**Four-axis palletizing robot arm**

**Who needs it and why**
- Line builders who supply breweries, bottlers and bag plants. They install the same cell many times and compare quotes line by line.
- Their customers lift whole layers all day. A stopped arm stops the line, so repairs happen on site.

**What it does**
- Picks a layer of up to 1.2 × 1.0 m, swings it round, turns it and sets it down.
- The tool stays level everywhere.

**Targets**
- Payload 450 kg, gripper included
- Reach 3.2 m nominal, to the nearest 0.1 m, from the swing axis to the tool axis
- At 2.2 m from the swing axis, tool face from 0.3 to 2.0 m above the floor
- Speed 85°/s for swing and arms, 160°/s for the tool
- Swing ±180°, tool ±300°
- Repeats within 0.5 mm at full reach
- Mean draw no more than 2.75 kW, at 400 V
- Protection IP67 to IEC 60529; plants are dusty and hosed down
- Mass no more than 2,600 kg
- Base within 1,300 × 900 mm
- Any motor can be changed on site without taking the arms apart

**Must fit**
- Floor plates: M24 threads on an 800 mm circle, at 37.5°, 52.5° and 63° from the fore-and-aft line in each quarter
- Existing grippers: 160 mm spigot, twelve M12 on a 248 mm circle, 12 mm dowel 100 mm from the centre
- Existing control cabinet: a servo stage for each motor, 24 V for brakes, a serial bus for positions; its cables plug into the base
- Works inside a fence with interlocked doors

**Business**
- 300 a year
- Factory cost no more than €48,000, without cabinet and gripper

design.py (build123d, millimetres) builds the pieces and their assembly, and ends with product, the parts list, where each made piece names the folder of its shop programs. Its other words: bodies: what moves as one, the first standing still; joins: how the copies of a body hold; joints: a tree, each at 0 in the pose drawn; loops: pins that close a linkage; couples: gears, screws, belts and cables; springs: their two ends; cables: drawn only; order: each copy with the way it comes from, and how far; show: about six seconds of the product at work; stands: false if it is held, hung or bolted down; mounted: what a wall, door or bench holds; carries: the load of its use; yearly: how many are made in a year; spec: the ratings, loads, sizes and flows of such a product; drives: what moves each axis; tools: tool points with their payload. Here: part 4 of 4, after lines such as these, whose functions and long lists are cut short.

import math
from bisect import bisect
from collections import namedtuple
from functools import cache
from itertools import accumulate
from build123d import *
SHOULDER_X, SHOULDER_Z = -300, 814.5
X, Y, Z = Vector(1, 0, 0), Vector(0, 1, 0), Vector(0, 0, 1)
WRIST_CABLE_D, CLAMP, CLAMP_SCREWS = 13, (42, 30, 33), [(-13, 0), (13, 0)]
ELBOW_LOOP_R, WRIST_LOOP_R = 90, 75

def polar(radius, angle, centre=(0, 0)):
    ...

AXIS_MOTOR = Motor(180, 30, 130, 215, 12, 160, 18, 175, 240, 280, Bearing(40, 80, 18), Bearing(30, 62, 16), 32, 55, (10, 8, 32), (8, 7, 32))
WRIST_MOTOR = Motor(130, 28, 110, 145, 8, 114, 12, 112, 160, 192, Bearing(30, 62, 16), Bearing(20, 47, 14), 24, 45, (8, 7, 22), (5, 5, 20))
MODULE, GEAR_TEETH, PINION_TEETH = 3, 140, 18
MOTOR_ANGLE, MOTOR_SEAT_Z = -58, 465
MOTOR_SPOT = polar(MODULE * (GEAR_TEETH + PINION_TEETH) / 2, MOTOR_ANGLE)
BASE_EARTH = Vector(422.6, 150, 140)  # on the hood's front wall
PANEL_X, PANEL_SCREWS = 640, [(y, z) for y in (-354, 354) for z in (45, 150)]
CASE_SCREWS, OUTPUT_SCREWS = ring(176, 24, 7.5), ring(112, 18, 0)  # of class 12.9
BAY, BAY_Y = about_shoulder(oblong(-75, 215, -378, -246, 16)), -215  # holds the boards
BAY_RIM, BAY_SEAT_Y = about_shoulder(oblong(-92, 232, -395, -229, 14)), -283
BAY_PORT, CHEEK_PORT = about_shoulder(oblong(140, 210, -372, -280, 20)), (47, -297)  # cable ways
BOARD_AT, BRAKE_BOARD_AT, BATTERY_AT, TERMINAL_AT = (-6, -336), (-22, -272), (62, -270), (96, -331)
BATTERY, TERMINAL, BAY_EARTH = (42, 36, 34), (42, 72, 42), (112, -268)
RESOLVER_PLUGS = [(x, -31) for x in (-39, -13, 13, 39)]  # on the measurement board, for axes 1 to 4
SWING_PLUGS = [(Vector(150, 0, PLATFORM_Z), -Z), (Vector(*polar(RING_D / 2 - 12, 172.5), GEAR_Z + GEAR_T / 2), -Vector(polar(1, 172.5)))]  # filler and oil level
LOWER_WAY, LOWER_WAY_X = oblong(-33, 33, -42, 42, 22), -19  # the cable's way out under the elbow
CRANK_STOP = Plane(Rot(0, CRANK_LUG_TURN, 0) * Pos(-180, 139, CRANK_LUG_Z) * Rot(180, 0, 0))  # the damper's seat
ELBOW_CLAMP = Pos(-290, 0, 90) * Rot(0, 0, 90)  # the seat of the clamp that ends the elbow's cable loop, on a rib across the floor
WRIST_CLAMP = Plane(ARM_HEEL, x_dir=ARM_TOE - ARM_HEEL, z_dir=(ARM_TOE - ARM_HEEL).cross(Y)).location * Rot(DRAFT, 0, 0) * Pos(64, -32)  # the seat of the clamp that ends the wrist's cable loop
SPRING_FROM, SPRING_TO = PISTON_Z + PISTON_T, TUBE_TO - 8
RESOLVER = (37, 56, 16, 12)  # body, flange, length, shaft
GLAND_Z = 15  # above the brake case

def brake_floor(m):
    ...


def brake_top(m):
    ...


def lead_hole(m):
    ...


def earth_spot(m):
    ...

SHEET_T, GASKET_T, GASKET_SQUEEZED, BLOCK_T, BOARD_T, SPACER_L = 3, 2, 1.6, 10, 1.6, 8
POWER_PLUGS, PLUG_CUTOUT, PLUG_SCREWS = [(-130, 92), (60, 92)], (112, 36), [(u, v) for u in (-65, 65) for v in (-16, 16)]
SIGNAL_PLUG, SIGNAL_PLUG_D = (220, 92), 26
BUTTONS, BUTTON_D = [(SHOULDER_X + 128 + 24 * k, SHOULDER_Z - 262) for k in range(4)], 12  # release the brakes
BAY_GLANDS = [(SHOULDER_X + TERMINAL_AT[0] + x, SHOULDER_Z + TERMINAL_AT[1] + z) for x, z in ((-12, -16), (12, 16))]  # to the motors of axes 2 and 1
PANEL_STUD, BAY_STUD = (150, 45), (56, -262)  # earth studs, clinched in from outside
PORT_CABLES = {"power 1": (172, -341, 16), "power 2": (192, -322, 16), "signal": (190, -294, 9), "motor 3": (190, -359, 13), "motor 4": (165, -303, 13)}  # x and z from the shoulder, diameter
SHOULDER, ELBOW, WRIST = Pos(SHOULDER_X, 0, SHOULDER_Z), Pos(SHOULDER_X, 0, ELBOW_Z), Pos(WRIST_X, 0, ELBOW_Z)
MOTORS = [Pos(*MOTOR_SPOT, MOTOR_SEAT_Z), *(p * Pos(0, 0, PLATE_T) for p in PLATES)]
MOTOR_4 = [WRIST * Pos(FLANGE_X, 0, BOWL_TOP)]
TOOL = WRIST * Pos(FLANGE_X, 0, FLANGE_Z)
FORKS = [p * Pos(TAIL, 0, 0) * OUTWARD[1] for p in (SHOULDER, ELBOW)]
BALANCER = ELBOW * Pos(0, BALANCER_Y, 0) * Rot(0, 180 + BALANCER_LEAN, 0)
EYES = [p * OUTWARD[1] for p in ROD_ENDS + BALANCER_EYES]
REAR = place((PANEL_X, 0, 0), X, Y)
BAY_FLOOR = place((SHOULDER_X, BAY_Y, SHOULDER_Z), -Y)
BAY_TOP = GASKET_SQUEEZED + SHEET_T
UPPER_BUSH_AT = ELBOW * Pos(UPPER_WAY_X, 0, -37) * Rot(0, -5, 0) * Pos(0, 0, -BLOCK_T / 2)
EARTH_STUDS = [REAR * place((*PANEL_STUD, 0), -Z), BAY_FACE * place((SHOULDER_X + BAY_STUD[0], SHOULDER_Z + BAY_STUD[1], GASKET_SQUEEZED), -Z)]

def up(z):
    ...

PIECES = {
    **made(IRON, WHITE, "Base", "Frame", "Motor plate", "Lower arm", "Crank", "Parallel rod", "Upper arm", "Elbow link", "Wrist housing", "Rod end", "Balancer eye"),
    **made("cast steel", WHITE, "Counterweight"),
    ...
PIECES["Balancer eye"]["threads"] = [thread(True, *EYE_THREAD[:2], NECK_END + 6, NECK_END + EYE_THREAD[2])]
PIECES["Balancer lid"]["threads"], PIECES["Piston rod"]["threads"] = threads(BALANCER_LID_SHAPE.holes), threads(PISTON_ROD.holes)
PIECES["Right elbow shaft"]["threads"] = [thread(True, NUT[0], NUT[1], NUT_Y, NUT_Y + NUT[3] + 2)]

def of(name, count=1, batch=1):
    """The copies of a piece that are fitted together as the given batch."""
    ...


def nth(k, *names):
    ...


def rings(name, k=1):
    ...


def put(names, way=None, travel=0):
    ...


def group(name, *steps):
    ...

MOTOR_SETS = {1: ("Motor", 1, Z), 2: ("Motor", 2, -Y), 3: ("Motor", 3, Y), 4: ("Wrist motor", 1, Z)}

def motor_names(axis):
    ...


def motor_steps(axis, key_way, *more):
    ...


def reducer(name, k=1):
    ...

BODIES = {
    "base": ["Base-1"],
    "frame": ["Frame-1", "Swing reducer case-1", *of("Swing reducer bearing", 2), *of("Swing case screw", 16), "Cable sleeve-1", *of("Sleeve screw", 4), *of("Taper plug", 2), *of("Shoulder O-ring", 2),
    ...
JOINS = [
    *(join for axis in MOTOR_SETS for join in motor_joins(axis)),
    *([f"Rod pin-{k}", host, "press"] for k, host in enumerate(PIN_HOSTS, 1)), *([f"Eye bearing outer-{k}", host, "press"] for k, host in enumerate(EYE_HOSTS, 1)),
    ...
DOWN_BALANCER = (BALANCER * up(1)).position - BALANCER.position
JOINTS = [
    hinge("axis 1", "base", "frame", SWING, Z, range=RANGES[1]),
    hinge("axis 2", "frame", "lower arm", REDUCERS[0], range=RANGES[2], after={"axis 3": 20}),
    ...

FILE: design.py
LOOPS = [{"between": between, "at": at.position, "axis": Y} for between, at in ((["parallel rod", "upper arm"], FORKS[1]), (["lower rod", "elbow link"], EYES[1]), (["upper rod", "wrist"], EYES[3]), (["piston", "frame"], EYES[4]))]
SWING_RATIO, SHOULDER_RATIO, WRIST_RATIO = 28, 211, 112
COUPLES = [
    {"follows": "centre gear", "drive": "axis 1", "ratio": -SWING_RATIO, "between": ["Swing reducer input-1", "Swing reducer case-1"], "unit": True},
    {"follows": "rotor 1", "drive": "centre gear", "ratio": -GEAR_TEETH / PINION_TEETH, "between": ["Pinion-1", "Centre gear-1"]},
    *({"follows": f"rotor {k + 1}", "drive": f"axis {k + 1}", "ratio": SHOULDER_RATIO, "between": nth(k, "Shoulder reducer input", "Shoulder reducer output"), "unit": True} for k in (1, 2)),
    {"follows": "rotor 4", "drive": "axis 4", "ratio": WRIST_RATIO, "between": nth(1, "Wrist reducer input", "Wrist reducer output"), "unit": True},
]
# The motors give 40 Nm (100 peak) and 13 Nm (33 peak) from standstill, and turn about 3000 rpm at full speed; the gearing passes 85%.
# On axes 1 to 3 the reducer sets the rating, on axis 4 the motor. With 450 kg, the parallelograms and the balancer,
# axis 2 holds 6.7 kNm at most and axis 3 4.4 kNm: 32 and 21 Nm at brakes of 100. The rest up to the peak speeds them up.
DRIVES = [{"joint": f"axis {axis}", "by": [motor_names(axis)("stator"), motor_names(axis)("rotor")], "rated": rated, "peak": peak, "speed": speed, "brake": True}
          for axis, rated, peak, speed in ((1, 5500, 13750, 85), (2, 7000, 17500, 85), (3, 7000, 17500, 85), (4, 1230, 3060, 160))]


def cable(d, *corners, finish="light grey plastic"):
    """A cable along corners (body, point, radius); one without a radius is rounded to 3.2 diameters."""
    points = [Vector(point) for _, point, _ in corners]
    ways = [(b - a).normalized() for a, b in zip(points, points[1:])]
    through = [[corners[0][0], points[0], ways[0]]]
    for (body_name, _, radius), point, come, go in zip(corners[1:], points[1:], ways, ways[1:]):
        reach = max((radius or 3.2 * d) * math.tan(math.radians(come.get_angle(go)) / 2), d)
        through += [[body_name, point - come * reach, come], [body_name, point + go * reach, go]]
    return {"d": d, "finish": finish, "through": through + [[corners[-1][0], points[-1], ways[-1]]]}


def on(body_name, *points, at=Location(), radius=0):
    return [(body_name, (at * Pos(Vector(point))).position, radius) for point in points]


def to_motor(axis, *points):
    """The last corners of a motor's cable: the last but one stands in front of the gland."""
    m, at = (AXIS_MOTOR if axis < 4 else WRIST_MOTOR), (MOTORS + MOTOR_4)[axis - 1]
    return on("frame" if axis < 4 else "wrist", *((0, -m.side / 2 - out, m.case + GLAND_Z) for out in (*points, 8)), at=at)


def motor_leads(axis):
    """From the gland to the three phases, the earth screw, the brake and the resolver."""
    m, at, body_name = (AXIS_MOTOR if axis < 4 else WRIST_MOTOR), (MOTORS + MOTOR_4)[axis - 1], "frame" if axis < 4 else "wrist"
    y, z, down, earth = -m.side / 2 - 8, m.case + GLAND_Z, lead_hole(m)[1], polar(12, 30, earth_spot(m))
    return [*(cable(3.2, *on(body_name, (x, y, z - 2), (x, down, z - 2), (x, down, m.housing - 13), at=at), finish="black plastic") for x in (-3.4, 0, 3.4)),
            cable(3.2, *on(body_name, (0, y, z + 4.6), (0, down + 3, z + 4.6), (*earth, z + 4.6), (*earth, brake_floor(m) + 4), at=at), finish="green plastic"),
            cable(2.5, *on(body_name, (2, y, z + 2), (2, down + 13, z + 2), (2, down + 13, brake_top(m)), at=at), finish="red plastic"),
            cable(2.5, *on(body_name, (-2, y, z + 2), (-2, down + 8, z + 2), (-2, -RESOLVER[0] / 2, brake_top(m) + 12), at=at), finish="blue plastic")]


def bay_port(name, high=33, start=TERMINAL_AT[0] + TERMINAL[0] / 2):
    """From the terminal block's side out through the seal in the bay's floor."""
    x, z, _ = PORT_CABLES[name]
    return on("frame", (start, BAY_Y - high, z), (x, BAY_Y - high, z), (x, -150, z), at=SHOULDER)


def trunk(y, lane, in_sleeve, high):
    """From a socket along the tunnel and up through axis 1."""
    return [*on("base", (PANEL_X - 18, y, 92), (550, y, 92), (470, lane, 55), (in_sleeve[0], in_sleeve[1], 55), (*in_sleeve, 190)), *on("frame", (*in_sleeve, 400), (*in_sleeve, high))]


def in_clamp(body_name, at, *along, radius=0):
    """Corners on the line of a clamp's bore."""
    return on(body_name, *((0, y, CLAMP[2] / 2) for y in along), at=at, radius=radius)


# The wrist motor's cable, of a kind made for bending and twisting in robots, has a free service loop at each pivot. Only the bush and the clamp at a loop's ends hold it;
# the corners between them are where it hangs in this pose, and are not tied to the arms.
# The elbow's loop rises from the lower arm's bush through the pivot's axis, between the stub shafts, and bows over to the clamp inside the upper arm
ELBOW_LOOP = [*on("lower arm", (LOWER_WAY_X, 0, 1180), at=SHOULDER), *in_clamp("upper arm", ELBOW * ELBOW_CLAMP, -310, radius=ELBOW_LOOP_R), *in_clamp("upper arm", ELBOW * ELBOW_CLAMP, 0, 50)]
# The wrist's loop hangs from the bush under the tip, swings out to the right and enters the clamp along the pivot's axis; it unrolls round the tip as the arm dips
WRIST_LOOP = [*on("upper arm", (0, 0, -60), at=UPPER_BUSH_AT, radius=WRIST_LOOP_R), *on("wrist", (125, 50, -215), (-20, 70, -225), at=WRIST, radius=WRIST_LOOP_R),
              *in_clamp("wrist", WRIST * WRIST_CLAMP, 70, radius=WRIST_LOOP_R), *in_clamp("wrist", WRIST * WRIST_CLAMP, 0, -66)]

# The controller stands in its own cabinet, whose floor cables plug into the base.
# Rails, all from the cabinet:
#   drive    400 V, three phases from a servo stage for each motor: 20 A (50 A peak) on axes 1 to 3, 7 A (17 A peak) on axis 4. Two contactors in series,
#            opened by the stop buttons on cabinet and pendant, cut it. Socket 1 feeds axes 1 and 2, socket 2 axes 3 and 4, each by a trunk of 2.5 mm2 cores to the terminal block.
#   earth    from both sockets to the connector plate and the base, and on in the trunks to the frame, the bay's cover and each motor, each at a screw or stud of its own on bare metal.
#   brakes   24 V, fused at 4 A, from the safety board's brake output, in the same trunks. It passes the brake board, where a button for each axis releases that brake by hand.
#   signals  24 V, fused at 0.5 A, and the serial bus, from the round socket to the measurement board; the 7.2 V battery keeps its turn counts.
#   resolvers  7 V at 10 kHz, 40 mA each, from a power bridge for each axis on that board's 15 V rail; sine and cosine return to its differential ADCs, by a plug for each axis.
# From the terminal block one hybrid cable runs to each motor: phases and earth, the brake's pair, the thermistor's pair (to the servo stage),
# and three screened pairs from the resolver (to the measurement board). The plugs under the motors' covers and the ties along the way are not drawn
CABLES = [
    cable(16, *trunk(POWER_PLUGS[0][0], -40, (-12, -24), 492), *bay_port("power 1")[::-1]),
    cable(16, *trunk(POWER_PLUGS[1][0], 0, (14, 0), 512), *bay_port("power 2")[::-1]),
    cable(9, *trunk(SIGNAL_PLUG[0], 40, (-8, 26), 545), *bay_port("signal", 52, 70)[::-1], *on("frame", (10, BAY_Y - 52, -312), (10, BAY_Y - SPACER_L - BOARD_T - 2, -312), at=SHOULDER)),
    cable(13, *on("frame", (BAY_GLANDS[1][0], BAY_Y - TERMINAL[2], BAY_GLANDS[1][1]), (BAY_GLANDS[1][0], -385, BAY_GLANDS[1][1]), (MOTOR_SPOT[0], -385, 500)), *to_motor(1, 94)),
    cable(13, *on("frame", (BAY_GLANDS[0][0], BAY_Y - TERMINAL[2], BAY_GLANDS[0][1]), (BAY_GLANDS[0][0], -400, BAY_GLANDS[0][1]), (-270, -510, 450)), *to_motor(2, 230)),
    cable(13, *bay_port("motor 3"), *on("frame", (110, -70, -358), (CHEEK_PORT[0], 120, CHEEK_PORT[1]), (CHEEK_PORT[0], 360, CHEEK_PORT[1]), (25, 490, -370), at=SHOULDER), *to_motor(3, 240)),
    cable(WRIST_CABLE_D, *bay_port("motor 4"), *on("frame", (130, -50, -303), (0, -20, -300), (0, -20, -110), at=SHOULDER), *on("lower arm", (-40, -15, 110), (-88, 0, 420), (-50, 0, 950), (LOWER_WAY_X, 0, 1075), at=SHOULDER),
          *ELBOW_LOOP, *on("upper arm", (-735, 0, 128), at=ELBOW), *on("upper arm", (0, 0, 77), at=UPPER_BUSH_AT), *WRIST_LOOP, *on("wrist", (-280, -200, -70), at=WRIST), *to_motor(4, 125)),
    *(lead for axis in MOTOR_SETS for lead in motor_leads(axis)),
    *(cable(3.5, *corners, finish="green plastic") for corners in (
        on("base", BASE_EARTH + Vector(2.3, -14, 0), BASE_EARTH + Vector(2.3, -38, 0), (520, -90, 140), (585, -90, 100), (PANEL_X - 18, -90, 100)),
        on("base", *((PANEL_STUD[0] + u, PANEL_STUD[1], w) for u, w in ((14, -2.3), (35, -2.3), (35, -50))), (100, 92, -50), (100, 92, -18), at=REAR),
        on("frame", (BAY_EARTH[0], BAY_EARTH[1] - 14, 2.3), (BAY_EARTH[0], TERMINAL_AT[1] + TERMINAL[1] / 2, 2.3), at=BAY_FLOOR),
        on("frame", (14, 0, 2.3), (40, 0, 2.3), at=EARTH_STUDS[1]) + on("frame", (85, -306, 64), (85, -306, TERMINAL[2]), at=BAY_FLOOR))),
    # in the bay: resolver pairs, battery, brake lines and buttons
    *(cable(d, *on("frame", *((x, y, high) for x, y, high in points), at=BAY_FLOOR), finish="black plastic") for d, points in (
        *((4.5, [(TERMINAL_AT[0] - TERMINAL[0] / 2, -341 - 7 * k, 36), *((BOARD_AT[0] + x, BOARD_AT[1] + y, high) for high in (36, 10))]) for k, (x, y) in enumerate(RESOLVER_PLUGS)),
        (3, [(BATTERY_AT[0] - 14, BATTERY_AT[1] - 18, 22), (BATTERY_AT[0] - 14, -314, 22), (BATTERY_AT[0] - 14, -314, 10)]),
        (5, [(TERMINAL_AT[0] - TERMINAL[0] / 2, -302, 28), (30, -297, 34), (0, -282, 34), (0, -282, 10)]),
        (6, [(TERMINAL_AT[0] - TERMINAL[0] / 2, -310, 28), (30, -306, 40), (-30, -285, 40), (-30, -285, 10)]),
        *((2.5, [(x - SHOULDER_X, z - SHOULDER_Z, BAY_Y - BAY_SEAT_Y + BAY_TOP - 24), (x - SHOULDER_X, z - SHOULDER_Z, 38 - 3 * k), (100, -254 - 4 * k, 42), (-8 - 14 * k, -260, 42), (-8 - 14 * k, -260, 10)]) for k, (x, z) in enumerate(BUTTONS)))),
]

ORDER = [
    # base and axis 1
    put("Base-1"), put("Stop pin-1", Z, 70), put("Stop screw-1", -Y, 25), put("Earth terminal-1", X, 320), put("Earth screw-1", X, 320),
    group("connector plate", put("Connector plate-1"), put("Earth stud-1", X, 20), put("Earth terminal-3", -X, 20), put("Earth nut-1", -X, 20),
          put(of("Power socket", 2), X, 40), put(of("Socket screw", 8), -X, 20), put("Signal socket-1", X, 30), put("Socket nut-1", -X, 20)),
    put("@connector plate", X, 130), put(of("Connector plate screw", 4), X, 30),
    group("swing reducer", put(reducer("Swing reducer")), put("Swing O-ring-1", Z, 60), put("Sleeve seal-1", -Z, 20), put("Centre gear-1", Z, 30), put(of("Gear screw", 8), Z, 45)),
    group("turntable", put("Frame-1"), put("@swing reducer", -Z, 100), put(of("Swing case screw", 16), -Z, 100)),
    put("@turntable", Z, 220), put(of("Swing output screw", 16), -Z, 130), group("sleeve", put("Cable sleeve-1"), put("Sleeve O-ring-1", -Z, 270)), put("@sleeve", Z, 300), put(of("Sleeve screw", 4), Z, 30),
    put(nth(1, "Arm damper", "Crank damper"), Z, 25), put("Arm damper-2", X, 25), put("Grommet-1", Y, 30), put("Port seal-1", Y, 20), *(put(f"Taper plug-{k}", -along, 25) for k, (_, along) in enumerate(SWING_PLUGS, 1)),
    *motor_steps(1, Vector(polar(1, MOTOR_ANGLE + 180 + 180 / PINION_TEETH)), put("Pinion-1", -Z, 60), put("Pinion screw-1", -Z, 100)),
    put("Rod pin-1", Y, 60), put("Rod pin-5", -Y, 130),
    # shoulder
    group("lower arm", put("Lower arm-1"), put("Lower arm bush-1", Z, 30), put(rings("Crank bearing"), Y, 55), put("Crank-1", Y, 300), put("Lug damper-1", CRANK_STOP.z_dir, 25)),
    put("@lower arm", Z, 700),
    *(step for k, way in ((1, -Y), (2, Y)) for step in (
        group(f"shoulder reducer {k}", put(reducer("Shoulder reducer", k)), put(f"Shoulder O-ring-{k}", -way, 90)),
        put(f"@shoulder reducer {k}", way, 160), put(of("Shoulder case screw", len(CASE_SCREWS), k), way, 70), put(of("Shoulder output screw", len(OUTPUT_SCREWS), k), way, 180),
        group(f"motor plate {k}", put(f"Motor plate-{k}"), put(f"Plate O-ring-{k}", -way, 10), put(of("Oil plug", 3, k), way, 30)),
        put(f"@motor plate {k}", way, 60), put(of("Plate screw", 18, k), way, 70), *motor_steps(k + 1, X * -way.Y))),
    put("Counterweight-1", Z, 400), put(of("Counterweight screw", 4), -Z, 100),
    # upper arm and parallel rod
    group("upper arm", put("Upper arm-1"), put("Upper arm bush-1", (UPPER_BUSH_AT * up(-1)).position - UPPER_BUSH_AT.position, 25),
          {"put": ["Elbow clamp-1"], "path": [[0, 0, 5], [160, 0, 0], [0, 0, -200]]}, put(of("Elbow clamp screw", 2), -Z, 55),
          *(put(names, way, 50) for k, way in ((1, -Y), (2, Y)) for names in (f"Elbow end cap-{k}", rings("Elbow bearing", k), f"Elbow seal-{k}", rings("Wrist bearing", k), f"Wrist seal-{k}"))),
    put("@upper arm", Z, 200), put("Elbow shim-1", -Y, 25), put("Elbow shim-2", Y, 25), put("Left elbow shaft-1", -Y, 150), put("Right elbow shaft-1", Y, 150), put(of("Elbow screw", 6), -Y, 40), put(of("Elbow screw", 6, 2), Y, 40),
    group("parallel rod", put("Parallel rod-1"), put(rings("Rod bearing"), Y, 60), put(rings("Rod bearing", 2), Y, 60)),
    {"put": ["@parallel rod"], "path": [[0, 0, 190], [260, 0, 0]]},
    *(put(f"{name}-{k}", way, 160) for k in (1, 2) for name, way in (("Fork pin", -Y), ("Fork sleeve", Y), ("Fork screw", Y))),
    # wrist
    group("wrist reducer", put(reducer("Wrist reducer")), put("Wrist O-ring-1", Z, 60)),
    group("wrist", put("Wrist housing-1"), put("@wrist reducer", -Z, 90), put(of("Wrist case screw", 16), -Z, 60), put("Tool flange-1", -Z, 30), put(of("Flange screw", 10), -Z, 60), *motor_steps(4, X),
          put(of("Taper plug", 2, 2), Z, 25), put("Rod pin-4", Y, 60), put("Wrist clamp-1", Plane(WRIST_CLAMP).z_dir, 20), put(of("Wrist clamp screw", 2), Plane(WRIST_CLAMP).z_dir, 55)),
    put("@wrist", -X, 200),
    *(step for k, way in ((1, -Y), (2, Y)) for step in (put(f"Wrist shim-{k}", way, 40), put(f"Wrist shaft-{k}", way, 130), put(of("Wrist shaft screw", 4, k), way, 50), put(f"Wrist cap-{k}", way, 20))),
    # levelling linkage
    group("upper rod", put("Upper tube-1"), put("Rod end-3", X, 80), put("Rod end-4", -X, 80), put(of("Cross pin", 2, 2), Y, 80), put(rings("Eye bearing", 3), -Y, 50), put(rings("Eye bearing", 4), Y, 50)),
    group("elbow link", put("Elbow link-1"), put(rings("Link bearing"), -Y, 50), put("Link seal-1", -Y, 20), put(rings("Link bearing", 2), Y, 60), put("Rod pin-2", Y, 60), put("Rod pin-3", -Y, 60),
          put("@upper rod", -Y, 60), put("Eye cover-3", -Y, 25), put("Eye screw-3", -Y, 45)),
    put("@elbow link", Y, 150), put("Lock nut-1", Y, 40), put("Link cap-1", Y, 20), put("Eye cover-4", Y, 25), put("Eye screw-4", Y, 45),
    group("lower rod", put("Lower tube-1"), put("Rod end-1", -Z, 80), put("Rod end-2", Z, 80), put(of("Cross pin", 2), Y, 80), put(rings("Eye bearing", 1), Y, 50), put(rings("Eye bearing", 2), Y, 50)),
    put("@lower rod", Y, 60), put(of("Eye cover", 2), Y, 30), put(of("Eye screw", 2), Y, 50),
    # The balancer is closed in a press, against 5 kN of its springs, and drawn out to the pins' distance by the two long screws; the order has no word for either
    group("piston", put("Piston rod-1"), put("Piston-1", -DOWN_BALANCER, 30), put("Piston screw-1", -DOWN_BALANCER, 70)),
    group("balancer", put("Balancer tube-1"), put("Balancer end-1", DOWN_BALANCER, 130), put("Guide bush-1", DOWN_BALANCER, 120), put("Rod wiper-1", DOWN_BALANCER, 20),
          put("Outer spring-1", -DOWN_BALANCER, 760), put("Inner spring-1", -DOWN_BALANCER, 760), put("@piston", -DOWN_BALANCER, 810), put("Balancer lid-1", -DOWN_BALANCER, 20), put(of("Lid screw", 12), -DOWN_BALANCER, 40),
          put("Balancer eye-1", DOWN_BALANCER, 50), put("Balancer eye-2", -DOWN_BALANCER, 50), put(rings("Eye bearing", 5), -Y, 50), put(rings("Eye bearing", 6), -Y, 50)),
    put("@balancer", -Y, 200), put(of("Eye cover", 2, 3), -Y, 30), put(of("Eye screw", 2, 3), -Y, 50), put(of("Taper plug", 2, 3), -DOWN_BALANCER, 25),
    # Boards and covers. The cables are pulled in before, and the gear rooms are filled with oil after; neither has a step
    put(of("Spacer", 8), -Y, 90), put(nth(1, "Measurement board", "Brake board", "Battery", "Terminal block"), -Y, 90), put(of("Board screw", 8) + of("Unit screw", 4), -Y, 90),
    put("Earth terminal-2", -Y, 90), put("Earth screw-2", -Y, 90), put("Bay gasket-1", -Y, 20),
    group("bay cover", put("Bay cover-1"), put("Earth stud-2", -Y, 20), put("Earth terminal-4", Y, 20), put("Earth nut-2", Y, 20),
          put(of("Brake button", 4) + of("Cable gland", 2, 3), -Y, 35), put(of("Button nut", 4) + of("Gland nut", 2), Y, 30)),
    put("@bay cover", -Y, 40), put(of("Bay screw", 6), -Y, 30), put("Hood cover-1", Z, 20), put(of("Hood screw", 6), Z, 20),
]

# One palletizing cycle: down to the conveyor, lift, swing round, turn the layer, set it down, and back.
SHOW = [{"move": dict(zip(("axis 1", "axis 2", "axis 3", "axis 4"), pose)), "seconds": seconds} for pose, seconds in (
    ((-50, 42, 48, 50), 1.3), ((-50, 15, 10, 50), 0.8), ((60, 5, -8, -150), 1.5), ((60, 55, 30, -150), 0.9), ((60, -15, 15, -60), 0.9), ((0, 0, 0, 0), 0.9))]

product = {
    "name": "Four-axis palletizing robot",
    "yearly": 300,
    "pieces": PIECES,
    "bodies": BODIES,
    "joins": JOINS,
    "joints": JOINTS,
    "loops": LOOPS,
    "couples": COUPLES,
    "drives": DRIVES,
    "springs": [{"copy": f"{name} spring-1", "from": ["piston", (BALANCER * up(SPRING_FROM)).position], "to": ["balancer", (BALANCER * up(SPRING_TO)).position]} for name in ("Outer", "Inner")],
    "tools": [{"on": "Tool flange-1", "at": TOOL.position, "payload_kg": 450}],
    "cables": CABLES,
    "order": ORDER,
    "show": SHOW,
    "stands": False,  # bolted to the floor; it works inside a fence with interlocked doors, which is its guard
    "mounted": ["Base-1"],
    "carries": [{"on": ["Tool flange-1"], "newtons": 4415}],
    "spec": {"grams": 2310000, "volts": 400, "watts": 2750, "ip": 67},
}
